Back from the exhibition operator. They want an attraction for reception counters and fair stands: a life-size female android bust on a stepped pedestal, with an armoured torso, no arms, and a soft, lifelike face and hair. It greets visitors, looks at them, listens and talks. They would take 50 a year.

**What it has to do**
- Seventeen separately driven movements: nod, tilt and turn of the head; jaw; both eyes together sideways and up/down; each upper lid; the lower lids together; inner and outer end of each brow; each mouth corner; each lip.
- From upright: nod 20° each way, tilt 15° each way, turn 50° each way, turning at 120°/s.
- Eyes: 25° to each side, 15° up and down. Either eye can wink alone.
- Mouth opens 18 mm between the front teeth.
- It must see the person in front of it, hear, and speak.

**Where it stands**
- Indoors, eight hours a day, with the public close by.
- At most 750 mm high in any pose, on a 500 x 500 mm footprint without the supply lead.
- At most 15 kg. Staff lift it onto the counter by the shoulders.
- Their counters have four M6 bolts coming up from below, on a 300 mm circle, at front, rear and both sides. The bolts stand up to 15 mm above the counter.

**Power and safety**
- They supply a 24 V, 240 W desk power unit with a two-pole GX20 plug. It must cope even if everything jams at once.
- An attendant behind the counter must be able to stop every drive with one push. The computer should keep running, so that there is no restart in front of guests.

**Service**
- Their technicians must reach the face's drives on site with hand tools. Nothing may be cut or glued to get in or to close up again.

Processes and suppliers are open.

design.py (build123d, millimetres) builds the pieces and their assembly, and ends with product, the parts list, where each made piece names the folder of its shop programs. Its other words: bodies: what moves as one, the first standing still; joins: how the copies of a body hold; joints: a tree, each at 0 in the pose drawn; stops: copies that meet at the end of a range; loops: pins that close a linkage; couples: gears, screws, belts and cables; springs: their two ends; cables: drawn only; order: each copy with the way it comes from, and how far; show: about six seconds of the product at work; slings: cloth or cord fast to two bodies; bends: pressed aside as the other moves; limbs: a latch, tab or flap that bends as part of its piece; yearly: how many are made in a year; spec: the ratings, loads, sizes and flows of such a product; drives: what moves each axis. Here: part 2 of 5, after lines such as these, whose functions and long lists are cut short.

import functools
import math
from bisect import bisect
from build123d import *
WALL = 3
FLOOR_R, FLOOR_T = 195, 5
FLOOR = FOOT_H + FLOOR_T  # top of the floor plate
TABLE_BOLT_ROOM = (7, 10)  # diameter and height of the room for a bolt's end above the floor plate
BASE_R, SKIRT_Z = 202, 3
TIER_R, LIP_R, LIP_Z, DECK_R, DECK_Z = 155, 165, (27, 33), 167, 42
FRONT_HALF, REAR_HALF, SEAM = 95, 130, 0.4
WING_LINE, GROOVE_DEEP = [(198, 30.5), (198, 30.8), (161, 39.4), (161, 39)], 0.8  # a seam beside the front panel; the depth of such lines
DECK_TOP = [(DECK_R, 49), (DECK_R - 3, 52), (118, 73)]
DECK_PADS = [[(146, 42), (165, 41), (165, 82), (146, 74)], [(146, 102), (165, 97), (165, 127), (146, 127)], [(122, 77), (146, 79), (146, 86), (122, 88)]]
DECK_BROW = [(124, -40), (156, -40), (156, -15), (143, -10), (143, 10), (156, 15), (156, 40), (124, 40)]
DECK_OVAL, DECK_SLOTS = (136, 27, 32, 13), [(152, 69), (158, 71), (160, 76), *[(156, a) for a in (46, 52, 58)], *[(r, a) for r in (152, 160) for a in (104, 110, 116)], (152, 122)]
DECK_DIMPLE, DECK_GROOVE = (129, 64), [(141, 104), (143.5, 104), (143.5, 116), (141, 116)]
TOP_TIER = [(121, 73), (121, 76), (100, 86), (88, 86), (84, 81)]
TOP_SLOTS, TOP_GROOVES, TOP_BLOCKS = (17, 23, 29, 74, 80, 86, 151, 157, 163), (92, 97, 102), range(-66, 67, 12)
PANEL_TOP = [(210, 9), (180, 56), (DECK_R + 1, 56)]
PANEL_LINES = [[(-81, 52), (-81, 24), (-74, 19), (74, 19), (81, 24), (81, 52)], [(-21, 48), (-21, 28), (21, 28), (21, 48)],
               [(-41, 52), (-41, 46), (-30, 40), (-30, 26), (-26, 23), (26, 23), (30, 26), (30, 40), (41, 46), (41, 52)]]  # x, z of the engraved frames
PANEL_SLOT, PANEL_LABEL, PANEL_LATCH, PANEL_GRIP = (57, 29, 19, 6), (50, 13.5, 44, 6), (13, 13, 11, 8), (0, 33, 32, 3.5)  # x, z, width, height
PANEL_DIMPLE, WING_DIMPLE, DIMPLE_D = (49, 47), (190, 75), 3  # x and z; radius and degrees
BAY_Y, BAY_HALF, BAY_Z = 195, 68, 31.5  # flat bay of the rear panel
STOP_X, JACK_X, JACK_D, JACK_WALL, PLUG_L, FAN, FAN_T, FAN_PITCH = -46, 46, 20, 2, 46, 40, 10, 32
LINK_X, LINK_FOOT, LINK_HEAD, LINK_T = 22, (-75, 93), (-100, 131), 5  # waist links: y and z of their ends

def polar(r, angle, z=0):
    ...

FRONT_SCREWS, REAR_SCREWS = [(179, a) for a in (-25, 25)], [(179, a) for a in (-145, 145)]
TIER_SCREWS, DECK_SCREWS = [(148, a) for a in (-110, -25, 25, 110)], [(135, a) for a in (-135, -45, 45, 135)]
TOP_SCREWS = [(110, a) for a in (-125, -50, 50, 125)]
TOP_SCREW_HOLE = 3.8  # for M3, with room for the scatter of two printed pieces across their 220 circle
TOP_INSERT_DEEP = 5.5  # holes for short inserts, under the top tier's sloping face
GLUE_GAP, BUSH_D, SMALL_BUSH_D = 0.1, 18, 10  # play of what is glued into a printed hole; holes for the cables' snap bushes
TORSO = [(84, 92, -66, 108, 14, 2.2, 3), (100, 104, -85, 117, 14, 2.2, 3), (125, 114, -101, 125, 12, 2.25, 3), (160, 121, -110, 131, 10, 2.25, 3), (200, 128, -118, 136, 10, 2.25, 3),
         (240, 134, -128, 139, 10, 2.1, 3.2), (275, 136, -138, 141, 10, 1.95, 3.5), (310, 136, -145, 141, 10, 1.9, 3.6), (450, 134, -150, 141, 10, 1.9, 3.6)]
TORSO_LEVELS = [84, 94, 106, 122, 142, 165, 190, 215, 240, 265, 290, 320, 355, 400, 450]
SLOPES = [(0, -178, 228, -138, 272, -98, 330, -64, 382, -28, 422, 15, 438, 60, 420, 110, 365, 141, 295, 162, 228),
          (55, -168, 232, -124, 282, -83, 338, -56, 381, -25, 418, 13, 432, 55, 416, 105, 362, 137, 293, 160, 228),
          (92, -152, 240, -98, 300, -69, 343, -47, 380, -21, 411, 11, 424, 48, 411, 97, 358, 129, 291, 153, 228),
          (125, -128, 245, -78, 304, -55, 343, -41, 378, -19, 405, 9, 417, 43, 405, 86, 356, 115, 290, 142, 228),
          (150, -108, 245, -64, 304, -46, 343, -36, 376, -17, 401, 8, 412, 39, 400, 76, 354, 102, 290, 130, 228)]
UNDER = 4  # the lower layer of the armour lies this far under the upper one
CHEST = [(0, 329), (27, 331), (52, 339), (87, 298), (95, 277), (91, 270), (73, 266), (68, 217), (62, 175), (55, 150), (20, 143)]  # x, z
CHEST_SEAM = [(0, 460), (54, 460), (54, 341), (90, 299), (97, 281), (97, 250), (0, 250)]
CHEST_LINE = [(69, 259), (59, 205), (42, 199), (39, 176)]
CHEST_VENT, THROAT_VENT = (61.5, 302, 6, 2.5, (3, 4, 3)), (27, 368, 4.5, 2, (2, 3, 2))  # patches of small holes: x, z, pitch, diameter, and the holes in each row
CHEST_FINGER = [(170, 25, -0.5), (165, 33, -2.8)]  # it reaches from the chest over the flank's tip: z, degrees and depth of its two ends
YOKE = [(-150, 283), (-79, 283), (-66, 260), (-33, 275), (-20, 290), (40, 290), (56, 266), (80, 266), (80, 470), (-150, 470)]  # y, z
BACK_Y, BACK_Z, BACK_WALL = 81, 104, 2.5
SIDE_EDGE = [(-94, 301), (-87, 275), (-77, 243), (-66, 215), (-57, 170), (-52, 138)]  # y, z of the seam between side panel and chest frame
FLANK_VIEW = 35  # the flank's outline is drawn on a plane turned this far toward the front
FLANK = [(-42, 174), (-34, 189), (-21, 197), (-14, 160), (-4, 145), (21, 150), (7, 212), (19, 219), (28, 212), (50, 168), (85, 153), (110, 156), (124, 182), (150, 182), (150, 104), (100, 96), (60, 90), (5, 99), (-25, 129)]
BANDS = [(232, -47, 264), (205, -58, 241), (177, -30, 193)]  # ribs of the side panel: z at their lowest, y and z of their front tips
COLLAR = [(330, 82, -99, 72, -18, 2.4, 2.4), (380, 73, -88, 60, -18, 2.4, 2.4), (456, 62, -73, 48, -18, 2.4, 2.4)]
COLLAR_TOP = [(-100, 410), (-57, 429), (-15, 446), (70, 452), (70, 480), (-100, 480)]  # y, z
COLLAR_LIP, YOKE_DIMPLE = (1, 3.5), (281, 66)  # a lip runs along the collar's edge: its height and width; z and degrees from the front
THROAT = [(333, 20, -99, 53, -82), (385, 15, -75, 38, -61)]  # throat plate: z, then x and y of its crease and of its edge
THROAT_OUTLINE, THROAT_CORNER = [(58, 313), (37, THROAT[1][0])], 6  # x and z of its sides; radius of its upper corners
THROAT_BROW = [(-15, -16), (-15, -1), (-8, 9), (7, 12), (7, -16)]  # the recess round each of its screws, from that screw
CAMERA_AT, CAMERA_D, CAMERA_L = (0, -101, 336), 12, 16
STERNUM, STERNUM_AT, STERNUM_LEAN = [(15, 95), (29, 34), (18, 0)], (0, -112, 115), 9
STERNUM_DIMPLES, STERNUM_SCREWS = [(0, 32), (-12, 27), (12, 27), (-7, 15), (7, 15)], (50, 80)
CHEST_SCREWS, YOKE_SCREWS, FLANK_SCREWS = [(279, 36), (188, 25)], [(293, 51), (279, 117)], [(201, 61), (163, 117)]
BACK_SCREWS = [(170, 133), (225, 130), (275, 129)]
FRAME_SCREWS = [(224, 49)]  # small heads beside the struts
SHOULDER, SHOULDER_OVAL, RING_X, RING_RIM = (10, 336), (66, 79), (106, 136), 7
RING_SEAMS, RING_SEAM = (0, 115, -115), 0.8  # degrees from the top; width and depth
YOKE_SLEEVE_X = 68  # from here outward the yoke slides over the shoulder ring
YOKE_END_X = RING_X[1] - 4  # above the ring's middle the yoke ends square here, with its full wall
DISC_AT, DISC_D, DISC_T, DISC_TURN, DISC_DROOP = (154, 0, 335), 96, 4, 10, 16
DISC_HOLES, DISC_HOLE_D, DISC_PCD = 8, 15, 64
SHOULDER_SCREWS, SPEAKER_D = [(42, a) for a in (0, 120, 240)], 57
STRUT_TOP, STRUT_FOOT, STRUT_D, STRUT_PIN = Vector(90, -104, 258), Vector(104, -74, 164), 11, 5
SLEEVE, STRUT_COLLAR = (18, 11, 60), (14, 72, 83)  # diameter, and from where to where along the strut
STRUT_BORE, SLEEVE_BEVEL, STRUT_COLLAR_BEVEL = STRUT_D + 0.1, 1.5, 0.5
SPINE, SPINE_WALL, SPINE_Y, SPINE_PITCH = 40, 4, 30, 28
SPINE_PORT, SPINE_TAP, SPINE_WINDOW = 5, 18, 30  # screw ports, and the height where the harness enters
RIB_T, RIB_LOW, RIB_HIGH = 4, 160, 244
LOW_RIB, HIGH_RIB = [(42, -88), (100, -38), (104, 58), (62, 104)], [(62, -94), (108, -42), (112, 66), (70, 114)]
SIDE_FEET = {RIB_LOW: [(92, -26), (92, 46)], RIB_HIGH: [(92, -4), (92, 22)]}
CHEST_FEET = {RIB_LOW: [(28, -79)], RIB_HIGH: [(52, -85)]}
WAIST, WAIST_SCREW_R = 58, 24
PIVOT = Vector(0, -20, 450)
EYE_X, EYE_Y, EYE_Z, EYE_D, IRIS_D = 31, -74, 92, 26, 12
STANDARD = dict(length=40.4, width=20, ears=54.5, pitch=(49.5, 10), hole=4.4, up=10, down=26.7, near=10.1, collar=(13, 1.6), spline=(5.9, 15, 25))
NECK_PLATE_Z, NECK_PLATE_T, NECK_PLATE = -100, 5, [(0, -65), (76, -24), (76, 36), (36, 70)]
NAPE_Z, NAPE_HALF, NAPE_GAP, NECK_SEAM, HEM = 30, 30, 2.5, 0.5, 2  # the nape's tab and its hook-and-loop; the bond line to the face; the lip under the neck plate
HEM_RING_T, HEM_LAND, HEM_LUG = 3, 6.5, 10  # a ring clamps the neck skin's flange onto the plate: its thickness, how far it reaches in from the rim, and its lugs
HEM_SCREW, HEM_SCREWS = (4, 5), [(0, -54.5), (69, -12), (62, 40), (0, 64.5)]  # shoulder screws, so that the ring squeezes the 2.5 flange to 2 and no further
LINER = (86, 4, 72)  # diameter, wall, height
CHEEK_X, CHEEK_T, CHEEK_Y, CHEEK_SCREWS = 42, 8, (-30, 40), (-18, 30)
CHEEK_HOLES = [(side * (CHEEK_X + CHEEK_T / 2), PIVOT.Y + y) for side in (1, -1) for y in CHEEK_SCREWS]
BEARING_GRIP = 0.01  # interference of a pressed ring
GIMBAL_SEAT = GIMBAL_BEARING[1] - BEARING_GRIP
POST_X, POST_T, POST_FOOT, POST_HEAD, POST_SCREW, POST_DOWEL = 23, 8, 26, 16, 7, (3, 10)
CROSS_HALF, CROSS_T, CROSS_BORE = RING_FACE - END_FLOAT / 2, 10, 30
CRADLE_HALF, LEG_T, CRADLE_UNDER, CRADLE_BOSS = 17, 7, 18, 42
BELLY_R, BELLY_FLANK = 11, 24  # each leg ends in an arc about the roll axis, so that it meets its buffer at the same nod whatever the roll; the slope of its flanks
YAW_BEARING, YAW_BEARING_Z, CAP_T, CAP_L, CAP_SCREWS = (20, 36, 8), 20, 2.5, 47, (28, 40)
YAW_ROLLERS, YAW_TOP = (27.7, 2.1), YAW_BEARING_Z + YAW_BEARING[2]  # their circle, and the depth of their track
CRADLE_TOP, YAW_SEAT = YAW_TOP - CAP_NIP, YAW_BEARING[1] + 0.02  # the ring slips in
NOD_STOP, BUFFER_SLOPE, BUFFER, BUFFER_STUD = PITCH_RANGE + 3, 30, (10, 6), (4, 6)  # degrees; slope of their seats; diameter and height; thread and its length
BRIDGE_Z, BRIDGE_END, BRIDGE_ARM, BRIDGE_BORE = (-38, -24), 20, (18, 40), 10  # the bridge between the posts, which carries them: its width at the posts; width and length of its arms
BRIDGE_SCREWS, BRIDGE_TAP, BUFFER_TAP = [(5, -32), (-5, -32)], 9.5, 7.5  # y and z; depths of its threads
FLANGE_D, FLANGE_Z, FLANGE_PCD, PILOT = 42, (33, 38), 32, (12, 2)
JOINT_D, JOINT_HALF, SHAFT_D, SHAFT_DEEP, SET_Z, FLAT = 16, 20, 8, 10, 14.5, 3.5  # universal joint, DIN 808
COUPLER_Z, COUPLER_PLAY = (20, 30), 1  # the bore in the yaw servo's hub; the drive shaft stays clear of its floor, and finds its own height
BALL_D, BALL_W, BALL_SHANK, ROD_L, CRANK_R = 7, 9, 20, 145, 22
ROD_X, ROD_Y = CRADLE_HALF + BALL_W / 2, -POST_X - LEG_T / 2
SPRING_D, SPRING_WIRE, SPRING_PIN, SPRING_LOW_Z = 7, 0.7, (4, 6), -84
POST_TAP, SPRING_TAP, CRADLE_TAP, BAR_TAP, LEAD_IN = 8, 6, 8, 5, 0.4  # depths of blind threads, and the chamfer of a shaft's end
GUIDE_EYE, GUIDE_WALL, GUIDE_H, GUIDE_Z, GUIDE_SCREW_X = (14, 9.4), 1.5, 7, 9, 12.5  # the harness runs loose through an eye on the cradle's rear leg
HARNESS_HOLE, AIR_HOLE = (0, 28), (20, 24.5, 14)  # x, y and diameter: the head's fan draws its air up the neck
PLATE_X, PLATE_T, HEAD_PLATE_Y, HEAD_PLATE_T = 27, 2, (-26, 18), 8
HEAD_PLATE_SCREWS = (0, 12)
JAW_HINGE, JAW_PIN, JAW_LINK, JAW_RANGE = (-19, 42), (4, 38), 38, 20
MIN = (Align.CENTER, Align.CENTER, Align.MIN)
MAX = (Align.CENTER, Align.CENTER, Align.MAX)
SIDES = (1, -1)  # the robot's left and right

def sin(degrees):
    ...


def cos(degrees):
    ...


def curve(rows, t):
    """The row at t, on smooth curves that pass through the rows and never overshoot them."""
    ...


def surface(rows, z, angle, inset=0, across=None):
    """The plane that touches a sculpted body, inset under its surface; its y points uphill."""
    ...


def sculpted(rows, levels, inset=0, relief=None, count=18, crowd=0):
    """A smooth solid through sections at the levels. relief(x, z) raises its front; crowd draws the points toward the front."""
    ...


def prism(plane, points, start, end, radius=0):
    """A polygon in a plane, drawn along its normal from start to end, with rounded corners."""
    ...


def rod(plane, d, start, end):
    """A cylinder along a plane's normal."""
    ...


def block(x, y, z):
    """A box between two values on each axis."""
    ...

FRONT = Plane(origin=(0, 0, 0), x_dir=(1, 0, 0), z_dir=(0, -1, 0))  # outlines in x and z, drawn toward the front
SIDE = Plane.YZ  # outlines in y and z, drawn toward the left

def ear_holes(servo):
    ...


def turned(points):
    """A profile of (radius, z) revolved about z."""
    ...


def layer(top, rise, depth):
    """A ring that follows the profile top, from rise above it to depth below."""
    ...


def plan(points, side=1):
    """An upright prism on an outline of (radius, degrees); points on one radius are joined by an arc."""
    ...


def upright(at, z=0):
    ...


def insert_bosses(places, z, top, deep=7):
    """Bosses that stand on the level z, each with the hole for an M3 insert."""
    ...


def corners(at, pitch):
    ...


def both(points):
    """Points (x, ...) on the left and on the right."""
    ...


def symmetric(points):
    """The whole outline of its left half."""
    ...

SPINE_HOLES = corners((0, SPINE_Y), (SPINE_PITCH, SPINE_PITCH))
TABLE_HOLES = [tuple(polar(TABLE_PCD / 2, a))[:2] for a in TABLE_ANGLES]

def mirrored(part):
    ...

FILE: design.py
def make_middle_tier():
    low, high = LIP_Z
    with BuildPart() as tier:
        add(turned([(TIER_R - WALL, FLOOR), (TIER_R, FLOOR), (TIER_R, low), (LIP_R - 1, low), (LIP_R, low + 1), (LIP_R, high - 2), (LIP_R - 2, high), (TIER_R, high + 1), (TIER_R, 48), (TIER_R - WALL, 48)]))
        add(block((-BAY_HALF, BAY_HALF), (100, 200), (FLOOR + 5, 43)), mode=Mode.SUBTRACT)  # way for air and leads
        add([plan([(LIP_R - 3, a), (LIP_R + 2, a), (LIP_R + 2, a + 1), (LIP_R - 3, a + 1)], side) for side in SIDES for a in (80, 86)], mode=Mode.SUBTRACT)
        add([rod(upright(p, FLOOR), TABLE_BOLT_ROOM[0], 0, TABLE_BOLT_ROOM[1]) for p in TABLE_HOLES], mode=Mode.SUBTRACT)
        insert_bosses(TIER_SCREWS, FLOOR, FLOOR + 10)
    return tier.part


def make_deck():
    shelf = TOP_TIER[0][1]
    with BuildPart() as deck:
        add(turned([(DECK_R, DECK_Z), *DECK_TOP, (102, shelf), (102, shelf - WALL), (117, shelf - WALL), (DECK_R - WALL, 48.5), (DECK_R - WALL, DECK_Z)]))
        add([layer([(DECK_R + 1, 50), (122, 71)], 2.5, 1) & plan(pad, side) for side in SIDES for pad in DECK_PADS])
        add(layer(DECK_TOP[1:], 2, 1) & plan(DECK_BROW))
        r, a, length, width = DECK_OVAL
        for (r, a), size in [((r, a), (length, width))] + [(p, (9, 3.5)) for p in DECK_SLOTS]:
            z = curve(DECK_TOP[:0:-1], r)[0]
            with BuildSketch(*[Plane(polar(r, side * a, z), x_dir=polar(1, side * a + 90), z_dir=polar(0.46, side * a, 1)) for side in SIDES]):
                SlotOverall(*size)
            extrude(amount=5, mode=Mode.SUBTRACT)
        add([layer(DECK_TOP[1:], 1, GROOVE_DEEP) & plan(DECK_GROOVE, side) for side in SIDES], mode=Mode.SUBTRACT)
        r, a = DECK_DIMPLE
        add([rod(upright(polar(r, side * a)), DIMPLE_D, curve(DECK_TOP[:0:-1], r)[0] - 1, 80) for side in SIDES], mode=Mode.SUBTRACT)
        insert_bosses(DECK_SCREWS, FLOOR, 62.7)
        add([rod(upright(polar(*p)), TOP_SCREW_HOLE, 60, 80) for p in TOP_SCREWS], mode=Mode.SUBTRACT)
    return deck.part


def make_top_tier():
    (rim, seat), well = TOP_TIER[0], TOP_TIER[-1][1]
    with BuildPart() as tier:
        add(turned([*TOP_TIER, (0, well), (0, well - WALL), (86, well - WALL), (90, 83), (99, 83), (rim - WALL, 74), (rim - WALL, seat)]))
        add([plan([(90, a - 3.5), (103, a - 3.5), (103, a + 3.5), (90, a + 3.5)]) & layer([(103, 85), (90, 86)], 3.5, 1) for a in TOP_BLOCKS if abs(a) != 18])
        add([block((side * (LINK_X - 10), side * LINK_X), (LINK_FOOT[0] - 6, LINK_FOOT[0] + 6), (well - 1, LINK_FOOT[1] + 5)) for side in SIDES])
        insert_bosses(TOP_SCREWS, seat, 78, TOP_INSERT_DEEP)
        add([rod(Plane((side * LINK_X, *LINK_FOOT), z_dir=(side, 0, 0)), 4, -7, 0) for side in SIDES], mode=Mode.SUBTRACT)
        add([plan([(105, a - 1.2), (117, a - 1.2), (117, a + 1.2), (105, a + 1.2)], side) for side in SIDES for a in TOP_SLOTS], mode=Mode.SUBTRACT)
        add([plan([(105, a - 0.5), (117, a - 0.5), (117, a + 0.5), (105, a + 0.5)], side) & layer(TOP_TIER[1:3], 1, GROOVE_DEEP) for side in SIDES for a in TOP_GROOVES], mode=Mode.SUBTRACT)
        with Locations((0, SPINE_Y, well)):
            Box(SPINE + 1, SPINE + 1, 20, mode=Mode.SUBTRACT)
    return tier.part


def panel_body(half, way):
    """A sloping panel of the base with its two cheeks, at the front (way -1) or the rear."""
    (foot, low), (brow, top), (inner, _) = PANEL_TOP
    solid = turned([(foot, SKIRT_Z), *PANEL_TOP, (inner, FLOOR), (FLOOR_R + 1, FLOOR), (FLOOR_R + 1, SKIRT_Z)]) & block((-half, half), (0, way * 250), (0, 100))
    room = turned([(foot - 4, 0), (foot - 4, low), (brow - 2, top - WALL), (inner - 5, top - WALL), (inner - 5, 0)]) & block((WALL - half, half - WALL), (0, way * 250), (0, 100))
    return solid - room


def panel_feet(places):
    add([Rot(0, 0, a) * prism(SIDE, [(-r, FLOOR), (-PANEL_TOP[0][0] + 2.5, FLOOR), (-r - 15, FLOOR + 24), (-r, FLOOR + 11)], -2, 2) for r, a in places])
    insert_bosses(places, FLOOR, FLOOR + 12)


def make_front_panel():
    (foot, low), (brow, top) = PANEL_TOP[:2]
    skin = lambda out, depth: turned([(foot + out, low), (brow + out, top), (brow - depth, top), (foot - depth, low)])
    patch = lambda x, z, w, h: prism(FRONT, corners((x, z), (w, h))[:2] + corners((x, z), (w, h))[:1:-1], 100, 250, 1.5)
    with BuildPart() as panel:
        add(panel_body(FRONT_HALF, -1))
        for line in PANEL_LINES[::-1]:
            with BuildSketch(FRONT.offset(100)) as frame:
                Polygon(*line[::-1], align=None)
                fillet(frame.vertices(), 2.5)
                offset(amount=-1.3, mode=Mode.SUBTRACT)
            add(extrude(amount=150, mode=Mode.PRIVATE) & skin(2, 1.3), mode=Mode.SUBTRACT)
        add([patch(x, z, w + 4, h + 4) & skin(-2, 8) for x, z, w, h in both([PANEL_SLOT])])
        add([patch(*p) & skin(2, 1.2) for p in both([PANEL_LABEL]) + [PANEL_GRIP]] + [patch(*p) & skin(2, 6) for p in both([PANEL_SLOT])], mode=Mode.SUBTRACT)
        add([patch(*p) & skin(3, 1) for p in both([PANEL_LATCH])])
        add([rod(FRONT.shift_origin((x, 0, z)), DIMPLE_D, 100, 250) & skin(2, 1.5) for x, z in both([PANEL_DIMPLE])], mode=Mode.SUBTRACT)
        panel_feet(FRONT_SCREWS)
    return panel.part


def bay(x):
    """A place on the outside of the rear panel's bay."""
    return Plane((x, BAY_Y, BAY_Z), x_dir=(1, 0, 0), z_dir=(0, 1, 0))


FAN_HOLES = corners((0, 0), (FAN_PITCH, FAN_PITCH))


def grille():
    """The slots in front of a fan."""
    with BuildSketch() as slots:
        for k in range(-3, 4):
            with Locations((5 * k, 0)):
                SlotOverall(2 * math.sqrt(18 ** 2 - (5 * k) ** 2), 3.2, rotation=90)
    return slots.sketch


def make_rear_panel():
    top = PANEL_TOP[1][1]
    with BuildPart() as panel:
        add(panel_body(REAR_HALF, 1))
        add(block((-BAY_HALF, BAY_HALF), (150, BAY_Y), (FLOOR, top - 0.5)) - Solid.make_cylinder(DECK_R + 6, 100))
        add([block((WALL - BAY_HALF, BAY_HALF - WALL), (140, BAY_Y - WALL), (FLOOR - 1, top - WALL - 0.5)), block((WALL - BAY_HALF, BAY_HALF - WALL), (BAY_Y, 220), (FLOOR + 2, top))], mode=Mode.SUBTRACT)
        add([rod(bay(STOP_X), 16.2, -5, 1), rod(bay(JACK_X), JACK_D + 0.2, -5, 1), rod(bay(JACK_X), JACK_D + 5, -5, -JACK_WALL), *[rod(bay(0).shift_origin(bay(0).from_local_coords(p)), 3.4, -5, 1) for p in FAN_HOLES]], mode=Mode.SUBTRACT)
        extrude(bay(0) * grille(), amount=-5, mode=Mode.SUBTRACT)
        panel_feet(REAR_SCREWS)
    return panel.part


LINK_L = math.dist(LINK_FOOT, LINK_HEAD)


def flat_link(length, width, thick, hole):
    with BuildPart() as link:
        with BuildSketch():
            with Locations((length / 2, 0)):
                SlotCenterToCenter(length, width)
            with Locations((0, 0), (length, 0)):
                Circle(hole / 2, mode=Mode.SUBTRACT)
        extrude(amount=thick)
    return link.part


def make_waist_link():
    return flat_link(LINK_L, 11, LINK_T, 3.5)


WAIST_HOLES = [(x, SPINE_Y + y) for x, y in ((WAIST_SCREW_R + 1, 0), (-WAIST_SCREW_R - 1, 0), (0, -WAIST_SCREW_R - 1))]
WAIST_LOCK_Z, WAIST_LOCK_SEAT = 150, 28  # the screw that ties it to the spine: its height, and its seat from the spine's middle


def make_waist_housing():
    low = TOP_TIER[-1][1]
    with BuildPart() as housing:
        with BuildSketch(Plane.XY.offset(low)), Locations((0, SPINE_Y)):
            RectangleRounded(WAIST - 6, WAIST - 6, 12)
        extrude(amount=RIB_LOW - low)
        for z, high in [(low, 8), *[(low + 13 + 12 * k, 7) for k in range(4)], (RIB_LOW - 18, 18)]:  # the ribs of a mechanical spine
            with BuildSketch(Plane.XY.offset(z)), Locations((0, SPINE_Y)):
                RectangleRounded(WAIST + 2, WAIST + 2, 16)
            extrude(amount=high)
        with Locations((0, SPINE_Y, low)):
            Box(SPINE + 0.6, SPINE + 0.6, 200, mode=Mode.SUBTRACT)
        add([rod(upright(p), 4, RIB_LOW - 7, RIB_LOW) for p in WAIST_HOLES], mode=Mode.SUBTRACT)
        lock = Plane((0, SPINE_Y, WAIST_LOCK_Z), z_dir=(0, 1, 0))
        add([rod(lock, 4.5, 0, 40), rod(lock, 8.5, WAIST_LOCK_SEAT, 40)], mode=Mode.SUBTRACT)
    return housing.part


# ======== Torso ========
@functools.cache
def trunk(inset):
    return sculpted(TORSO, TORSO_LEVELS, inset)


def slope_point(x, k):
    row = curve([(-r[0], *r[1:]) for r in SLOPES[:0:-1]] + SLOPES, x)
    return Vector(x, row[2 * k], row[2 * k + 1])


def slope_plane(x, k):
    """The plane that touches the shoulders' slope at its point k; its x runs toward the left."""
    along = (slope_point(x + 1, k) - slope_point(x - 1, k)).normalized()
    return Plane(slope_point(x, k), x_dir=along, z_dir=along.cross(slope_point(x, min(k + 1, 9)) - slope_point(x, max(k - 1, 0))))


@functools.cache
def slopes(inset):
    wires = []
    for x in range(-150, 151, 25):
        planes = [slope_plane(x, k) for k in range(10)]
        points = [p.origin - Vector(0, p.z_dir.Y, p.z_dir.Z) * (inset / (1 - p.z_dir.X ** 2)) for p in planes]
        foot = [points[-1], Vector(x, 175, 40), Vector(x, -190, 40), points[0]]
        wires.append(Wire([Edge.make_spline(points, parameters=[0, 6, 12, 17.5, 22, 26, 30.5, 37.5, 45, 52]), *[Edge.make_line(a, b) for a, b in zip(foot, foot[1:])]]))
    return Solid.make_loft(wires)


@functools.cache
def torso(inset):
    return trunk(inset) & slopes(inset)


def armour(places, sides=(1,)):
    return [surface(TORSO, z, side * a) for side in sides for z, a in places]


SEAT, MEET = 0.8, 3.5  # depth of a button screw's seat, and of the faces where the two layers meet


def screw_seats(planes):
    """Spot faces and pads of the upper layer, for M5 button screws."""
    add([rod(p, 12, -MEET, -1.5) for p in planes])
    add([rod(p, 11, -SEAT, 3).fuse(rod(p, 5.5, -8, 0)) for p in planes], mode=Mode.SUBTRACT)


def screw_bosses(planes):
    """Bosses of the lower layer, for M5 inserts."""
    add([rod(p, 11.5, -MEET - 9, -MEET) for p in planes])
    add([rod(p, 6, -MEET - 10, 0).fuse(rod(p, 13.5, -MEET, 0)) for p in planes], mode=Mode.SUBTRACT)


def oval(grow, start, end):
    """The shoulder's oval, drawn along x."""
    return Solid.extrude(Face(oval_wire(grow, start)), (end - start, 0, 0))


def oval_wire(grow, x):
    return Wire([Edge.make_ellipse(SHOULDER_OVAL[1] + grow, SHOULDER_OVAL[0] + grow, Plane((x, *SHOULDER), x_dir=(0, 0, -1), z_dir=(1, 0, 0)))])


def shoulder_screw(r, angle, x, side=1):
    return Plane((side * x, SHOULDER[0] + r * sin(angle), SHOULDER[1] - 2 + r * cos(angle)), z_dir=(-side, 0, 0))


def make_spine():
    length = RIB_HIGH - FLOOR
    with BuildPart() as spine:
        with BuildSketch():
            Rectangle(SPINE, SPINE)
            Polygon(*SPINE_ROOM, align=None, mode=Mode.SUBTRACT)
            with GridLocations(SPINE_PITCH, SPINE_PITCH, 2, 2):
                Circle(SPINE_PORT / 2, mode=Mode.SUBTRACT)
        extrude(amount=length)
        add([rod(upright(p), 6, z, z + SPINE_TAP) for p in corners((0, 0), (SPINE_PITCH, SPINE_PITCH)) for z in (0, length - SPINE_TAP)], mode=Mode.SUBTRACT)
        add([rod(Plane((0, 0, SPINE_WINDOW), z_dir=(0, -1, 0)), BUSH_D, 0, 25), rod(Plane((0, 0, WAIST_LOCK_Z - FLOOR), z_dir=(0, 1, 0)), 4, 0, 25)], mode=Mode.SUBTRACT)
    return spine.part


SPINE_ROOM = [p for k in range(4) for p in [tuple(Vector(*q).rotate(Axis.Z, 90 * k))[:2] for q in ((SPINE / 2 - SPINE_WALL, -8.5), (SPINE / 2 - SPINE_WALL, 8.5), (12, 8.5), (8.5, 12))]]


def rib(outline, holes, taps, windows):
    with BuildPart() as plate:
        with BuildSketch() as sketch:
            Polygon(*symmetric(outline), align=None)
            fillet(sketch.vertices(), 10)
            for d, places in holes + [(4, taps)]:
                with Locations(*places):
                    Circle(d / 2, mode=Mode.SUBTRACT)
            for at, size in windows:
                with Locations(at):
                    RectangleRounded(*size, mode=Mode.SUBTRACT)
        extrude(amount=RIB_T)
    return plate.part


RIB_TAPS = {z: both(SIDE_FEET[z] + CHEST_FEET[z]) for z in (RIB_LOW, RIB_HIGH)}


def make_lower_rib():
    return rib(LOW_RIB, [(3.4, WAIST_HOLES), (44, both([(58, 10)]))], RIB_TAPS[RIB_LOW], [((0, SPINE_Y), (SPINE + 1, SPINE + 1, 0.6)), ((0, -40), (60, 44, 10)), ((0, 78), (80, 28, 10))])


def make_upper_rib():
    holes = [(6.6, SPINE_HOLES), (BUSH_D, [(0, SPINE_Y)]), (4.5, CHEEK_HOLES), (11, RIB_TAPS[RIB_LOW]), (24, both([(68, 10)]))]
    return rib(HIGH_RIB, holes, RIB_TAPS[RIB_HIGH], [((0, -34), (56, 56, 10)), ((0, 82), (100, 36, 10))])


def strut_plane(side):
    """z runs down the strut from its upper pin, x along the pins."""
    top, foot = (Vector(side * p.X, p.Y, p.Z) for p in (STRUT_TOP, STRUT_FOOT))
    down = (foot - top).normalized()
    return Plane(top, x_dir=down.cross(polar(1, side * 52)), z_dir=down)


STRUT_L = (STRUT_FOOT - STRUT_TOP).length
STRUT_EARS = [(0, 24), (STRUT_L, 20)]  # place along the strut, and width over the ears


def shelf(z, x, y):
    """A flange that lies on the rib at z and reaches into the lower layer's wall."""
    return block(x, y, (z + RIB_T, z + RIB_T + 4)) & trunk(UNDER + 1.5)


def make_chest_frame():
    edge = [(y - SEAM, z) for y, z in SIDE_EDGE[1:]]
    with BuildPart() as frame:
        add(trunk(UNDER) & prism(SIDE, [(-160, 283), (-90, 283), *edge, (-70, 138), (-85, 152), (-160, 152)], -150, 150))
        add(trunk(UNDER + WALL), mode=Mode.SUBTRACT)
        add([prism(FRONT, symmetric([(8, 159), (8, 175), (40, 175), (52, 236)]), 0, 200, 3), prism(FRONT, symmetric([(56, 262), (69, 300)]), 0, 200, 6)], mode=Mode.SUBTRACT)
        add([shelf(z, (side * (x - 10), side * (x + 10)), (y + 7, -150)) for z, ((x, y),) in CHEST_FEET.items() for side in SIDES])
        add([rod(upright(p), 4.5, z, z + 12) for z in CHEST_FEET for p in both(CHEST_FEET[z])], mode=Mode.SUBTRACT)
        screw_bosses(armour(CHEST_SCREWS, SIDES))
        add([rod(p, 8, -UNDER - 8, -UNDER - 1) for p in armour(FRAME_SCREWS, SIDES)])
        add([rod(p, 4, -20, 0).fuse(rod(p, 6.5, -UNDER - SEAT, 0)) for p in armour(FRAME_SCREWS, SIDES)], mode=Mode.SUBTRACT)
        for side in SIDES:
            for along, wide in STRUT_EARS:
                at = strut_plane(side).location * Pos(0, 0, along)
                ear = rod(SIDE, 12, -wide / 2, wide / 2).fuse(block((-wide / 2, wide / 2), (0, 30), (-6, 6))) - block((-STRUT_D / 2 - 0.3, STRUT_D / 2 + 0.3), (-10, 8), (-10, 10))
                add(at * ear - trunk(UNDER + 1.5))
                add(at * rod(SIDE, STRUT_PIN + GLUE_GAP, -20, 20), mode=Mode.SUBTRACT)
            add(rod(strut_plane(side), SLEEVE[0] + 1, SLEEVE[1] - 1, SLEEVE[2] + 1), mode=Mode.SUBTRACT)
    return frame.part


def band(low, tip_y, tip_z):
    """A crescent in the side view, drawn along x."""
    tips = [(60, tip_y, tip_z), (60, 2 * SHOULDER[0] + 12 - tip_y, tip_z)]
    under = [(x, y, z - 1.5) for x, y, z in tips]
    wire = Wire([Edge.make_three_point_arc(tips[0], (60, SHOULDER[0] + 6, low + 2), tips[1]), Edge.make_line(tips[1], under[1]),
                 Edge.make_three_point_arc(under[1], (60, SHOULDER[0] + 6, low - 5), under[0]), Edge.make_line(under[0], tips[0])])
    return Solid.extrude(Face(wire), (100, 0, 0))


@functools.cache
def make_left_side_panel():
    top, wall_x = SIDE_EDGE[0][1], RING_X[0]
    with BuildPart() as panel:
        add(trunk(UNDER) & prism(SIDE, [*SIDE_EDGE, (88, 138), (105, 160), (105, top - 12), (80, top)], 50, 150))
        add([trunk(1.2) & band(*row) & block((0, 200), (-200, BACK_Y - 1), (0, 300)) for row in BANDS])
        add(trunk(UNDER + WALL), mode=Mode.SUBTRACT)
        add(oval(SEAM, wall_x, 150), mode=Mode.SUBTRACT)
        add([shelf(RIB_HIGH, (84, 150), (-14, 32)), *[shelf(RIB_LOW, (84, 150), (y - 10, y + 10)) for _, y in SIDE_FEET[RIB_LOW]]])
        add(prism(SIDE, [(-14, RIB_HIGH + RIB_T + 1), (32, RIB_HIGH + RIB_T + 1), (52, 312), (14, 386), (-8, 386), (-46, 312)], wall_x - 4, wall_x, 2))
        gusset = [(84, RIB_HIGH + RIB_T + 3), (wall_x - 1, RIB_HIGH + RIB_T + 3), (wall_x - 1, 348), (wall_x - 4, 348), (84, RIB_HIGH + RIB_T + 14)]
        add([prism(FRONT, gusset, -y, -y - 4) for y in (-13.5, 27.5)])  # so that she can be lifted by the shoulders
        add([rod(upright(p), 4.5, z, z + 12) for z in SIDE_FEET for p in SIDE_FEET[z]], mode=Mode.SUBTRACT)
        add([rod(shoulder_screw(*p, wall_x), 3.4, -1, 6) for p in SHOULDER_SCREWS] + [rod(shoulder_screw(0, 0, wall_x), 30, -1, 6)], mode=Mode.SUBTRACT)
        screw_bosses(armour(YOKE_SCREWS + FLANK_SCREWS + BACK_SCREWS))
    return panel.part


def make_right_side_panel():
    return mirrored(make_left_side_panel())


def sternum_plane():
    return Plane(STERNUM_AT, x_dir=(1, 0, 0), z_dir=(0, -cos(STERNUM_LEAN), -sin(STERNUM_LEAN)))


STERNUM_T, STERNUM_DEEP = 4, 6.5
STERNUM_PLANES = [Plane(sternum_plane().from_local_coords((0, up, -STERNUM_DEEP)), z_dir=-sternum_plane().z_dir) for up in STERNUM_SCREWS]


def throat_screw(side):
    (z0, *low), (z1, *high) = THROAT
    a, b, c = Vector(side * low[0], low[1], z0), Vector(side * low[2], low[3], z0), Vector(side * high[0], high[1], z1)
    return Plane(a + (b - a) * 0.55 + (c - a) * 0.27, x_dir=(b - a) * side, z_dir=(b - a).cross(c - a) * side)


CAMERA = Plane(CAMERA_AT, z_dir=(0, -1, 0))


def vent_holes(x, z, pitch, d, rows):
    places = [(x + pitch * (k - (count - 1) / 2), z + pitch * sin(60) * (row - 1)) for row, count in enumerate(rows) for k in range(count)]
    add([rod(FRONT.shift_origin((x, 0, z)), d, 50, 150) for x, z in both(places)], mode=Mode.SUBTRACT)


def make_chest_shell():
    with BuildPart() as chest:
        add(torso(0) & prism(FRONT, symmetric(CHEST), 55, 200, 2))
        line = CHEST_LINE + [(x - 1.6, z + 0.6) for x, z in CHEST_LINE[::-1]]
        add([prism(FRONT, [(side * x, z) for x, z in line], 55, 200) - trunk(1.2) for side in SIDES], mode=Mode.SUBTRACT)
        add(torso(WALL), mode=Mode.SUBTRACT)
        vent_holes(*CHEST_VENT)
        for side in SIDES:
            root, tip = (surface(TORSO, z, side * a, depth).origin for z, a, depth in CHEST_FINGER)
            add(rod(Plane(root, z_dir=tip - root), 4, 0, (tip - root).length))
        screw_seats(armour(CHEST_SCREWS, SIDES))
        add([rod(p, 11, 0, 8) for p in STERNUM_PLANES])
        add([rod(p, 3.4, -1, 9).fuse(rod(p, 13, -6, 0)) for p in STERNUM_PLANES], mode=Mode.SUBTRACT)
        add([throat_screw(side).location * block((-9, 9), (-27, 0), (-MEET - 9, -MEET)) & slopes(1) for side in SIDES])  # tabs for the throat plate
        add([throat_screw(side).location * block((-8.5, 8.5), (-18, 0), (-MEET - 8.5, -MEET - 0.3)) for side in SIDES])
        screw_bosses([throat_screw(side) for side in SIDES])
        add(rod(CAMERA, CAMERA_D + 5, -CAMERA_L, -2))
        add([rod(CAMERA, CAMERA_D + 0.2, -CAMERA_L + 2, 5), rod(CAMERA, 9.5, -30, 0)], mode=Mode.SUBTRACT)  # the lead plugs into the camera from behind
    return chest.part


def make_sternum_plate():
    face = sternum_plane()
    with BuildPart() as plate:
        add(prism(face, symmetric(STERNUM)[::-1], -STERNUM_T, 0, 3))
        chamfer(plate.faces().sort_by(Axis(face.origin, face.z_dir))[-1].edges(), 1.5)
        add([rod(p, 10, -STERNUM_DEEP + 1, 0) for p in STERNUM_PLANES])
        add(prism(SIDE, [(-111, 122), (LINK_HEAD[0] + 5, LINK_HEAD[1] - 5), (LINK_HEAD[0] + 5, LINK_HEAD[1] + 5), (-112.5, LINK_HEAD[1] + 7)], -LINK_X, LINK_X) & prism(face, symmetric([(x - 1, y) for x, y in STERNUM])[::-1], -40, -1))
        add([rod(p, 4, -5, 0) for p in STERNUM_PLANES] + [rod(Plane((side * LINK_X, *LINK_HEAD), z_dir=(side, 0, 0)), 4, -7, 0) for side in SIDES], mode=Mode.SUBTRACT)
        with Locations(face), Locations(*[(x, y, 2.6) for x, y in STERNUM_DIMPLES]):
            Sphere(4.2, mode=Mode.SUBTRACT)
    return plate.part


def make_throat_plate():
    with BuildPart() as plate:
        for z, x0, y0, x1, y1 in THROAT:
            with BuildSketch(Plane.XY.offset(z)):
                Polygon(*symmetric([(x0, y0), (x1, y1), (x1 - 1, y1 + 3.4), (x0 - 0.5, y0 + 3.4)]), align=None)
        loft(ruled=True)
        add([prism(FRONT, symmetric([(x, z + 7) for x, z in CHEST[:3]] + [(70, 346), (70, 300)]), 0, 200), rod(CAMERA, CAMERA_D + 7, -30, 10)], mode=Mode.SUBTRACT)
        add(prism(FRONT, symmetric(THROAT_OUTLINE), 0, 200, THROAT_CORNER), mode=Mode.INTERSECT)
        for side in SIDES:
            add(prism(throat_screw(side), [(side * x, y) for x, y in THROAT_BROW], -SEAT, 3, 2), mode=Mode.SUBTRACT)
        vent_holes(*THROAT_VENT)
        screw_seats([throat_screw(side) for side in SIDES])
    return plate.part


@functools.cache
def collar_body(inset, grow=0):
    return sculpted([(z, half + grow, front - grow, back + grow, *rest) for z, half, front, back, *rest in COLLAR], (330, 355, 380, 405, 430, 456), inset)

@functools.cache
def make_left_yoke():
    with BuildPart() as yoke:
        add(torso(0) & prism(SIDE, YOKE, SEAM / 2, 150))
        add(collar_body(0) & block((SEAM / 2, 100), (-120, 75), (335, 455)))
        proud, wide = COLLAR_LIP
        edge = prism(SIDE, [(y, z - wide) for y, z in COLLAR_TOP], SEAM / 2, 100).fuse(block((SEAM / 2, CHEST_SEAM[1][0] + wide), (-120, -45), (335, 455)))
        add(collar_body(0, proud) & edge)
        crease, tab = slope_plane(100, 1), slope_plane(80, 2)
        add(tab.location * prism(Plane.XY, [(-7, 2), (7, 2), (7, 24), (-7, 24)], -2.5, 2, 2))
        add(tab.location * rod(upright((0, 11)), 8, 0.8, 4), mode=Mode.SUBTRACT)
        add(prism(FRONT, [(90, 420), (94, 431), (121, 429), (123, 414)], -20, 4, 2))  # the latch on the shoulder
        add([prism(FRONT, [(97, 424.5), (98, 428), (116, 426.5), (117, 421.5)], -25, 10, 1)], mode=Mode.SUBTRACT)
        add(crease.location * prism(Plane.XY, [(-9, 13), (19, 19), (19, 23), (-9, 17)], -6, 5, 1.5) - slopes(1.3), mode=Mode.SUBTRACT)
        add(oval(2.6, YOKE_SLEEVE_X, RING_X[0] + 3) & block((0, 200), (-100, 20), (345, 500)))
        add(torso(WALL), mode=Mode.SUBTRACT)
        add(collar_body(4), mode=Mode.SUBTRACT)
        add(oval(3.5, RING_X[0] + 2, YOKE_END_X) & block((0, 200), (-100, BACK_Y - 1), (SIDE_EDGE[0][1] + 2, 500)))
        add([oval(SEAM, YOKE_SLEEVE_X, 160), prism(SIDE, COLLAR_TOP, -10, 85), prism(FRONT, [(-5, z) if not x else (x, z) for x, z in CHEST_SEAM], 45, 200)], mode=Mode.SUBTRACT)
        add(block((YOKE_END_X, 200), (-100, 100), (SHOULDER[1], 500)), mode=Mode.SUBTRACT)
        add(rod(surface(TORSO, *YOKE_DIMPLE), DIMPLE_D, -1.5, 2), mode=Mode.SUBTRACT)
        screw_seats(armour(YOKE_SCREWS))
    return yoke.part


def make_right_yoke():
    return mirrored(make_left_yoke())


@functools.cache
def make_left_flank():
    view = Plane((0, 0, 0), x_dir=(sin(FLANK_VIEW), cos(FLANK_VIEW), 0), z_dir=(cos(FLANK_VIEW), -sin(FLANK_VIEW), 0))
    with BuildPart() as flank:
        add(prism(view, FLANK, 30, 200, 3) & block((55, 200), (-200, BACK_Y - 1), (0, 300)))
        add(trunk(0), mode=Mode.INTERSECT)
        add(trunk(WALL), mode=Mode.SUBTRACT)
        screw_seats(armour(FLANK_SCREWS))
    return flank.part


def make_right_flank():
    return mirrored(make_left_flank())


def make_back_shell():
    with BuildPart() as back:
        add(torso(0) & block((-150, 150), (BACK_Y, 200), (BACK_Z, 450)))
        add(torso(BACK_WALL), mode=Mode.SUBTRACT)
        with BuildSketch(FRONT.offset(-100)), Locations(*[(side * 38, 190 + 13 * k) for side in SIDES for k in range(4)]):
            SlotOverall(48, 4)
        extrude(amount=-60, mode=Mode.SUBTRACT)
        screw_seats(armour(BACK_SCREWS, SIDES))
    return back.part


def make_shoulder_ring():
    """Built about the middle of its oval; the same on both sides."""
    inner, outer = RING_X
    with BuildPart() as ring:
        with BuildSketch():
            Ellipse(*SHOULDER_OVAL)
        extrude(amount=outer - inner)
        chamfer(ring.edges().group_by(Axis.Z)[-1], 2)
        for z, wall in ((WALL, WALL), (outer - inner - 8, RING_RIM)):
            with BuildSketch(Plane.XY.offset(z)):
                Ellipse(SHOULDER_OVAL[0] - wall, SHOULDER_OVAL[1] - wall)
            extrude(amount=outer - inner - 8 - WALL if z == WALL else 8, mode=Mode.SUBTRACT)
        core = Solid.extrude(Face(Wire([Edge.make_ellipse(SHOULDER_OVAL[0] - RING_SEAM, SHOULDER_OVAL[1] - RING_SEAM)])), (0, 0, outer - inner - RING_SEAM))
        add([Rot(0, 0, a) * block((-RING_SEAM / 2, RING_SEAM / 2), (0, 100), (WALL, 50)) - core for a in RING_SEAMS], mode=Mode.SUBTRACT)
        with Locations((0, -2)):
            Cylinder(15, 10, mode=Mode.SUBTRACT)
            with PolarLocations(SHOULDER_SCREWS[0][0], 3, 90):
                Cylinder(1.7, 10, mode=Mode.SUBTRACT)
    return ring.part


def disc_plane(side):
    """The outer face of a shoulder's disc."""
    out = Vector(side * cos(DISC_DROOP) * cos(DISC_TURN), -cos(DISC_DROOP) * sin(DISC_TURN), -sin(DISC_DROOP))
    return Plane((side * DISC_AT[0], *DISC_AT[1:]), x_dir=Vector(0, 0, -1) + out * out.Z, z_dir=out)


BAFFLE = (-DISC_T - 7, -DISC_T - 4)  # the wall behind the disc that carries the loudspeaker


@functools.cache
def make_left_cap():
    disc, x = disc_plane(1), RING_X[1] - 6
    circle = lambda d, z: Wire([Edge.make_circle(d / 2, disc.offset(z))])
    cone = lambda wall: Solid.make_loft([oval_wire(-RING_RIM - SEAM - wall, x - 6 - wall), oval_wire(-RING_RIM - SEAM - wall, x + 1), circle(DISC_D + 5 - 2 * wall, -0.5)], ruled=True)
    with BuildPart() as cap:
        add(cone(0))
        add(cone(2.5) - rod(disc, 200, BAFFLE[0], 10), mode=Mode.SUBTRACT)
        add([rod(shoulder_screw(*p, RING_X[0] + WALL), 9, -70, 0) - rod(disc, 200, BAFFLE[0] + 1, 80) for p in SHOULDER_SCREWS])
        add([rod(disc, DISC_D + 0.6, -DISC_T, 5), rod(disc, DISC_D - 12, BAFFLE[1], 0) - rod(disc, 14, -20, 5)], mode=Mode.SUBTRACT)
        add(rod(disc, SPEAKER_D + 4.4, BAFFLE[0] - 2, BAFFLE[0] + 1) - rod(disc, SPEAKER_D + 0.4, -30, 0))
        add([rod(shoulder_screw(*p, RING_X[0] + WALL), 4, -8, 0) for p in SHOULDER_SCREWS] + [rod(disc, 3.4, -20, 0), rod(disc, 7, -20, BAFFLE[0] + 2), rod(disc, SPEAKER_D - 7, -20, BAFFLE[0] + 0.8) - rod(disc, 14, -20, 0)], mode=Mode.SUBTRACT)
        with Locations(disc), PolarLocations(16, 6):
            Cylinder(6, 30, mode=Mode.SUBTRACT)
    return cap.part


def make_right_cap():
    return mirrored(make_left_cap())


def make_shoulder_disc():
    with BuildPart() as disc:
        Cylinder(DISC_D / 2, DISC_T, align=MAX)
        Cone(19, 17, 2.5, align=MIN)
        with Locations((0, 0, 1)):
            Cone(11, 13, 1.5, align=MIN, mode=Mode.SUBTRACT)
            Cone(7.5, 6.5, 1.5, align=MIN)
        with PolarLocations(DISC_PCD / 2, DISC_HOLES):
            CounterSinkHole(DISC_HOLE_D / 2, DISC_HOLE_D / 2 + 0.8, counter_sink_angle=90)
        add(block((-DISC_D, -DISC_PCD / 2), (-RING_SEAM / 2, RING_SEAM / 2), (-RING_SEAM, 1)), mode=Mode.SUBTRACT)  # a seam from the top hole to the rim
        add(rod(Plane.XY, 4, -DISC_T, 1), mode=Mode.SUBTRACT)
    return disc.part


STRUT_END = 6  # the rod stands this far past each pin


def make_strut_rod():
    with BuildPart() as strut:
        add(rod(Plane.XY, STRUT_D, -STRUT_END, STRUT_L + STRUT_END))
        chamfer(strut.edges().filter_by(GeomType.CIRCLE), 1)
        add([rod(SIDE.shift_origin((0, 0, z)), STRUT_PIN + 0.1, -10, 10) for z in (0, STRUT_L)], mode=Mode.SUBTRACT)
    return strut.part


def bush(d, bore, length, edge=0.0):
    with BuildPart() as part:
        Cylinder(d / 2, length, align=MIN)
        if edge:
            chamfer(part.edges().filter_by(GeomType.CIRCLE), edge)
        Cylinder(bore / 2, length, align=MIN, mode=Mode.SUBTRACT)
    return part.part


def make_strut_sleeve():
    return bush(SLEEVE[0], STRUT_BORE, SLEEVE[2] - SLEEVE[1], SLEEVE_BEVEL)


def make_strut_collar():
    return bush(STRUT_COLLAR[0], STRUT_BORE, STRUT_COLLAR[2] - STRUT_COLLAR[1], STRUT_COLLAR_BEVEL)


WINDOW, LEAD_WINDOW = (0.5, 0.5, 1.6), (1.2, 0.5, 1.2)  # room along and across a servo's case, and the corners' radius; the second also lets a moulded-in lead through


def servo_window(servo, at, hole, window=WINDOW):
    """Cuts a servo's window and the holes for its screws from the sketch in hand."""
    longer, wider, corner = window
    with Locations(at):
        with Locations((servo["near"] - servo["length"] / 2, 0)):
            RectangleRounded(servo["length"] + longer, servo["width"] + wider, corner, mode=Mode.SUBTRACT)
        with Locations(*ear_holes(servo)):
            Circle(hole / 2, mode=Mode.SUBTRACT)


def lead_in(builder, d, z=None):
    """Chamfers the mouths of a seat, or only the one at z."""
    chamfer([e for e in builder.edges().filter_by(GeomType.CIRCLE) if abs(e.radius - d / 2) < 0.001 and (z is None or abs(e.center().Z - z) < 0.01)], LEAD_IN)


CRANK_AXIS = (ROD_Y + CRANK_R, -ROD_L)  # y, z
CHEEK_Z = (RIB_HIGH + RIB_T - PIVOT.Z, NECK_PLATE_Z - NECK_PLATE_T)
CHEEK_SERVO = Location(CRANK_AXIS, 90)
CHEEK_TAP, CHEEK_WINDOW = 10, (23, sum(CHEEK_Z) / 2, 20, 60)  # depth of the threads; y, z, width and height


def make_servo_cheek():
    """Lies flat: its x is the robot's y, its y the robot's z."""
    (front, back), (low, high) = CHEEK_Y, CHEEK_Z
    with BuildPart() as cheek:
        with BuildSketch():
            with Locations(((front + back) / 2, (low + high) / 2)):
                RectangleRounded(back - front, high - low, 3)
            with Locations(CHEEK_WINDOW[:2]):
                RectangleRounded(*CHEEK_WINDOW[2:], 8, mode=Mode.SUBTRACT)
            servo_window(STANDARD, CHEEK_SERVO, 4)
        extrude(amount=CHEEK_T)
        add([rod(Plane((y, z, CHEEK_T / 2), z_dir=(0, way, 0)), 4, 0, CHEEK_TAP) for y in CHEEK_SCREWS for z, way in ((low, 1), (high, -1))], mode=Mode.SUBTRACT)
    return cheek.part


YAW_SERVO = Location((0, 0, 0), 90)
POST_HOLES, DOWEL_HOLES = corners((0, 0), (2 * POST_X + POST_T, 2 * POST_SCREW)), both([(POST_X + POST_T / 2, 0)])
DOWEL_SEAT, DOWEL_BORE, DOWEL_DEEP = POST_DOWEL[0] - BEARING_GRIP, POST_DOWEL[0] + 0.02, 6  # a dowel is pressed into the plate, and the post slips over it


HEM_HOLES = symmetric(HEM_SCREWS)


def neck_plate_outline(grow=0):
    with BuildSketch() as sketch:
        Polygon(*symmetric(NECK_PLATE), align=None)
        fillet(sketch.vertices(), 35)
        if grow:
            offset(amount=grow)
    return sketch.sketch


def make_neck_plate():
    outline = neck_plate_outline()
    with BuildPart() as plate:
        with BuildSketch():
            add(outline)
            servo_window(STANDARD, YAW_SERVO, 4)
            for d, places in ((4.5, POST_HOLES + [(x, y - PIVOT.Y) for x, y in CHEEK_HOLES]), (3, HEM_HOLES), (DOWEL_SEAT, DOWEL_HOLES), (BUSH_D, [HARNESS_HOLE]), (AIR_HOLE[2], both([AIR_HOLE[:2]]))):
                with Locations(*places):
                    Circle(d / 2, mode=Mode.SUBTRACT)
            with Locations(*both([(ROD_X, ROD_Y + 2)])):
                SlotOverall(20, 13, rotation=90, mode=Mode.SUBTRACT)
        extrude(amount=NECK_PLATE_T)
    return plate.part


def make_hem_ring():
    outside, inside = neck_plate_outline(HEM), neck_plate_outline(-HEM_LAND)
    with BuildPart() as ring:
        with BuildSketch() as sketch:
            add(outside)
            add(inside, mode=Mode.SUBTRACT)
            with Locations(*HEM_HOLES):
                Circle(HEM_LUG / 2)
            fillet([v for v in sketch.vertices() if inside.wire().distance_to(v) < 0.01 and any(abs(math.dist((v.X, v.Y), p) - HEM_LUG / 2) < 0.01 for p in HEM_HOLES)], 3)
            with Locations(*HEM_HOLES):
                Circle((HEM_SCREW[0] + 0.3) / 2, mode=Mode.SUBTRACT)
        extrude(amount=HEM_RING_T)
    return ring.part


POST_WAIST = NECK_PLATE_Z + 22


def make_post():
    """Lies flat, with the bearing's seat at the origin."""
    with BuildPart() as post:
        with BuildSketch():
            with BuildLine():
                Polyline((-POST_HEAD / 2, 0), (-POST_FOOT / 2, POST_WAIST), (-POST_FOOT / 2, NECK_PLATE_Z), (POST_FOOT / 2, NECK_PLATE_Z), (POST_FOOT / 2, POST_WAIST), (POST_HEAD / 2, 0))
                ThreePointArc((POST_HEAD / 2, 0), (0, POST_HEAD / 2), (-POST_HEAD / 2, 0))
            make_face()
        extrude(amount=POST_T)
        add(rod(Plane.XY, GIMBAL_SEAT, 0, POST_T), mode=Mode.SUBTRACT)
        lead_in(post, GIMBAL_SEAT)
        add([rod(Plane((x, NECK_PLATE_Z, POST_T / 2), z_dir=(0, 1, 0)), 4, 0, POST_TAP) for x in (POST_SCREW, -POST_SCREW)], mode=Mode.SUBTRACT)
        add([rod(upright(p), 4.5, 0, POST_T) for p in BRIDGE_SCREWS] + [rod(Plane((0, NECK_PLATE_Z, POST_T / 2), z_dir=(0, 1, 0)), DOWEL_BORE, 0, DOWEL_DEEP)], mode=Mode.SUBTRACT)
        add(rod(Plane((POST_FOOT / 2, SPRING_LOW_Z, POST_T / 2), z_dir=(-1, 0, 0)), 3, 0, SPRING_TAP), mode=Mode.SUBTRACT)
    return post.part


BUFFER_GIVE = POST_X * math.radians(BUFFER_SLOPE - NOD_STOP)  # squeezed by this much, a buffer lies flat against the leg
BUFFER_SEATS = [Rot(side * BUFFER_SLOPE, 0, 0) * Pos(0, side * ROD_Y, BUFFER_GIVE - BELLY_R - BUFFER[1]) for side in SIDES]  # the front one, and the rear one


def bridge_plan():
    with BuildSketch() as sketch:
        Rectangle(2 * POST_X, BRIDGE_END)
        Rectangle(*BRIDGE_ARM)
        fillet([v for v in sketch.vertices() if abs(v.X) < POST_X - 1 and abs(v.Y) < BRIDGE_END / 2 + 1], 5.5)
        fillet(sketch.vertices().filter_by(lambda v: abs(v.Y) > BRIDGE_ARM[1] / 2 - 0.1), 2)
    return sketch.sketch


def make_stop_bridge():
    (low, high), outline = BRIDGE_Z, bridge_plan()
    with BuildPart() as bridge:
        with BuildSketch(Plane.XY.offset(low)):
            add(outline)
            Circle(BRIDGE_BORE / 2, mode=Mode.SUBTRACT)
        extrude(amount=high - low)
        with Locations(*BUFFER_SEATS):
            Box(2 * POST_X + 2, 3 * BUFFER[0], BUFFER[1], align=MIN, mode=Mode.SUBTRACT)
            Cylinder(BUFFER_STUD[0] / 2, BUFFER_TAP, align=MAX, mode=Mode.SUBTRACT)
        add([rod(across(*p, side * POST_X, -side), 4, 0, BRIDGE_TAP) for side in SIDES for p in BRIDGE_SCREWS], mode=Mode.SUBTRACT)
    return bridge.part


def make_cross():
    with BuildPart() as cross:
        with BuildSketch():
            RectangleRounded(2 * CROSS_HALF, 2 * CROSS_HALF, 12)
            Circle(CROSS_BORE / 2, mode=Mode.SUBTRACT)
        extrude(amount=CROSS_T / 2, both=True)
        add([rod(SIDE, 3, -30, 30), rod(FRONT, 3, -30, 30)], mode=Mode.SUBTRACT)
    return cross.part


CAP_HOLES, CRADLE_BORE, CRADLE_BEVEL = corners((0, 0), CAP_SCREWS), 30, 7


def cradle_plan(length, corner=0):
    """The cradle and its cap from above: a bar, swollen round the bearing."""
    with BuildSketch() as sketch:
        Rectangle(2 * CRADLE_HALF, length)
        if corner:
            fillet(sketch.vertices(), corner)
        Circle(CRADLE_BOSS / 2)
        fillet([v for v in sketch.vertices() if abs(abs(v.X) - CRADLE_HALF) + abs(math.hypot(v.X, v.Y) - CRADLE_BOSS / 2) < 0.01], 9)
    return sketch.sketch


def cradle_front():
    """The cradle along its roll axis, with the belly of its legs."""
    half, tangent = CRADLE_BOSS / 2 + 1, (BELLY_R * sin(BELLY_FLANK), -BELLY_R * cos(BELLY_FLANK))
    corner = (half * sin(BELLY_FLANK) - BELLY_R) / cos(BELLY_FLANK)
    with BuildSketch() as sketch:
        with BuildLine():
            Polyline(*symmetric([tangent, (half, corner), (half, CRADLE_TOP)]))
            ThreePointArc((-tangent[0], tangent[1]), (0, -BELLY_R), tangent)
        make_face()
    return sketch.sketch


def make_cradle():
    end = POST_X + LEG_T
    outline, front = cradle_plan(2 * end), cradle_front()
    with BuildPart() as cradle:
        with BuildSketch(SIDE):
            Polygon(*symmetric([(POST_X, CRADLE_UNDER), (POST_X, -BELLY_R - 1), (end, -BELLY_R - 1), (end, CRADLE_TOP - CRADLE_BEVEL), (end - CRADLE_BEVEL, CRADLE_TOP)]), align=None)
        extrude(amount=CRADLE_BOSS, both=True)
        extrude(outline, amount=40, both=True, mode=Mode.INTERSECT)
        extrude(FRONT * front, amount=40, both=True, mode=Mode.INTERSECT)
        add([rod(Plane.XY, YAW_SEAT, YAW_BEARING_Z, CRADLE_TOP), rod(Plane.XY, CRADLE_BORE, CRADLE_UNDER, CRADLE_TOP), rod(FRONT, GIMBAL_SEAT, -end, end)], mode=Mode.SUBTRACT)
        lead_in(cradle, YAW_SEAT, CRADLE_TOP)
        add([rod(upright(p), 3, CRADLE_UNDER, CRADLE_TOP) for p in CAP_HOLES] + [rod(FRONT.shift_origin((side * GUIDE_SCREW_X, 0, GUIDE_Z)), 3, -end, -POST_X) for side in SIDES], mode=Mode.SUBTRACT)
        add([rod(Plane((side * CRADLE_HALF, y, 0), z_dir=(-side, 0, 0)), 3, 0, CRADLE_TAP) for side in SIDES for y in (ROD_Y, -ROD_Y)], mode=Mode.SUBTRACT)
    return cradle.part


def make_bearing_cap():
    outline = cradle_plan(CAP_L, 3)
    with BuildPart() as cap:
        with BuildSketch():
            add(outline)
            Circle(CRADLE_BORE / 2, mode=Mode.SUBTRACT)
            with Locations(*CAP_HOLES):
                Circle(1.7, mode=Mode.SUBTRACT)
        extrude(amount=CAP_T)
    return cap.part


GUIDE_Y, GUIDE_FOOT = GUIDE_WALL + GUIDE_EYE[1] / 2, 3  # from the leg's face: the eye's middle, and the seats of the screws


def make_harness_guide():
    """Built on the leg's face, with the harness along z."""
    with BuildPart() as guide:
        with BuildSketch():
            with Locations((0, GUIDE_Y)):
                SlotOverall(*[size + 2 * GUIDE_WALL for size in GUIDE_EYE])
            with Locations((0, GUIDE_FOOT / 2)):
                Rectangle(2 * GUIDE_SCREW_X + GUIDE_H, GUIDE_FOOT)
        extrude(amount=GUIDE_H / 2, both=True)
        with BuildSketch(), Locations((0, GUIDE_Y)):
            SlotOverall(*GUIDE_EYE)
        extrude(amount=GUIDE_H, both=True, mode=Mode.SUBTRACT)
        fillet([e for face in guide.faces().filter_by(Plane.XY) for wire in face.inner_wires() for e in wire.edges()], GUIDE_WALL - 0.3)
        add([rod(FRONT.shift_origin((side * GUIDE_SCREW_X, 0, 0)), 3.4, -GUIDE_FOOT, 0) for side in SIDES], mode=Mode.SUBTRACT)
    return guide.part


FLANGE_HOLES = [tuple(polar(FLANGE_PCD / 2, a))[:2] for a in (45, 135, 225, 315)]
STUB_D, FLAT_W = SHAFT_D - 0.02, 6
# The universal joint is locked against the shoulder over the stub, which sets its centre on the pivot
HEAD_SHAFT = [(STUB_D, JOINT_HALF - SHAFT_DEEP + 0.5), (YAW_BEARING[0] + BEARING_GRIP, JOINT_HALF), (24, YAW_TOP), (FLANGE_D, FLANGE_Z[0]), (PILOT[0] - 0.04, FLANGE_Z[1]), (0, FLANGE_Z[1] + PILOT[1])]  # diameter, and the z where it begins


def make_head_shaft():
    with BuildPart() as shaft:
        add([rod(Plane.XY, d, z, top) for (d, z), (_, top) in zip(HEAD_SHAFT, HEAD_SHAFT[1:])])
        chamfer([e for e in shaft.edges().filter_by(GeomType.CIRCLE) if any(abs(e.radius - d / 2) + abs(e.center().Z - z) < 0.01 for d, z in (*HEAD_SHAFT[:2], (HEAD_SHAFT[4][0], HEAD_SHAFT[5][1])))], LEAD_IN)
        add([rod(upright(p), 4, *FLANGE_Z) for p in FLANGE_HOLES] + [block((FLAT, 6), (-5, 5), (0, SET_Z + FLAT_W / 2))], mode=Mode.SUBTRACT)
    return shaft.part


DRIVE_L = -NECK_PLATE_Z - COUPLER_Z[0] - COUPLER_PLAY - (JOINT_HALF - SHAFT_DEEP)
DRIVE_FLAT = 8


def make_drive_shaft():
    with BuildPart() as shaft:
        Cylinder(STUB_D / 2, DRIVE_L, align=MIN)
        chamfer(shaft.edges().filter_by(GeomType.CIRCLE), LEAD_IN)
        add([block((-5, 5), (FLAT, 6), z) for z in ((0, DRIVE_FLAT), (DRIVE_L - DRIVE_FLAT, DRIVE_L))], mode=Mode.SUBTRACT)
    return shaft.part


def make_neck_liner():
    d, wall, high = LINER
    return bush(d, d - 2 * wall, high)


EYE = Vector(0, EYE_Y, EYE_Z)
EDGE_Z = FLANGE_Z[1] + HEAD_PLATE_T / 2
HEAD_PLATE_TAPS = [(4, JAW_HINGE[0], 11)] + [(3, y, 7) for y in HEAD_PLATE_SCREWS]  # thread, y, depth


def across(y, z, x=0, way=1):
    """A plane whose normal runs across the head."""
    return Plane((x, y, z), x_dir=(0, way, 0), z_dir=(way, 0, 0))


def make_head_plate():
    with BuildPart() as plate:
        with BuildSketch(Plane.XY.offset(FLANGE_Z[1])):
            with Locations((0, sum(HEAD_PLATE_Y) / 2)):
                RectangleRounded(2 * PLATE_X, HEAD_PLATE_Y[1] - HEAD_PLATE_Y[0], 2)
            Circle(PILOT[0] / 2, mode=Mode.SUBTRACT)
            with Locations(*FLANGE_HOLES):
                Circle(2.25, mode=Mode.SUBTRACT)
        extrude(amount=HEAD_PLATE_T)
        lead_in(plate, PILOT[0])
        add([rod(across(y, EDGE_Z, side * PLATE_X, -side), d, 0, deep) for side in SIDES for d, y, deep in HEAD_PLATE_TAPS], mode=Mode.SUBTRACT)
    return plate.part


def on_plate(servo):
    """A servo's place in the flat side plate."""
    _, y, z, _, (dy, dz) = servo
    return Location((y, z), math.degrees(math.atan2(-dz, -dy)))


STOP_BLOCK_Y, STOP_BLOCK_SCREWS = 7, (61, 80)
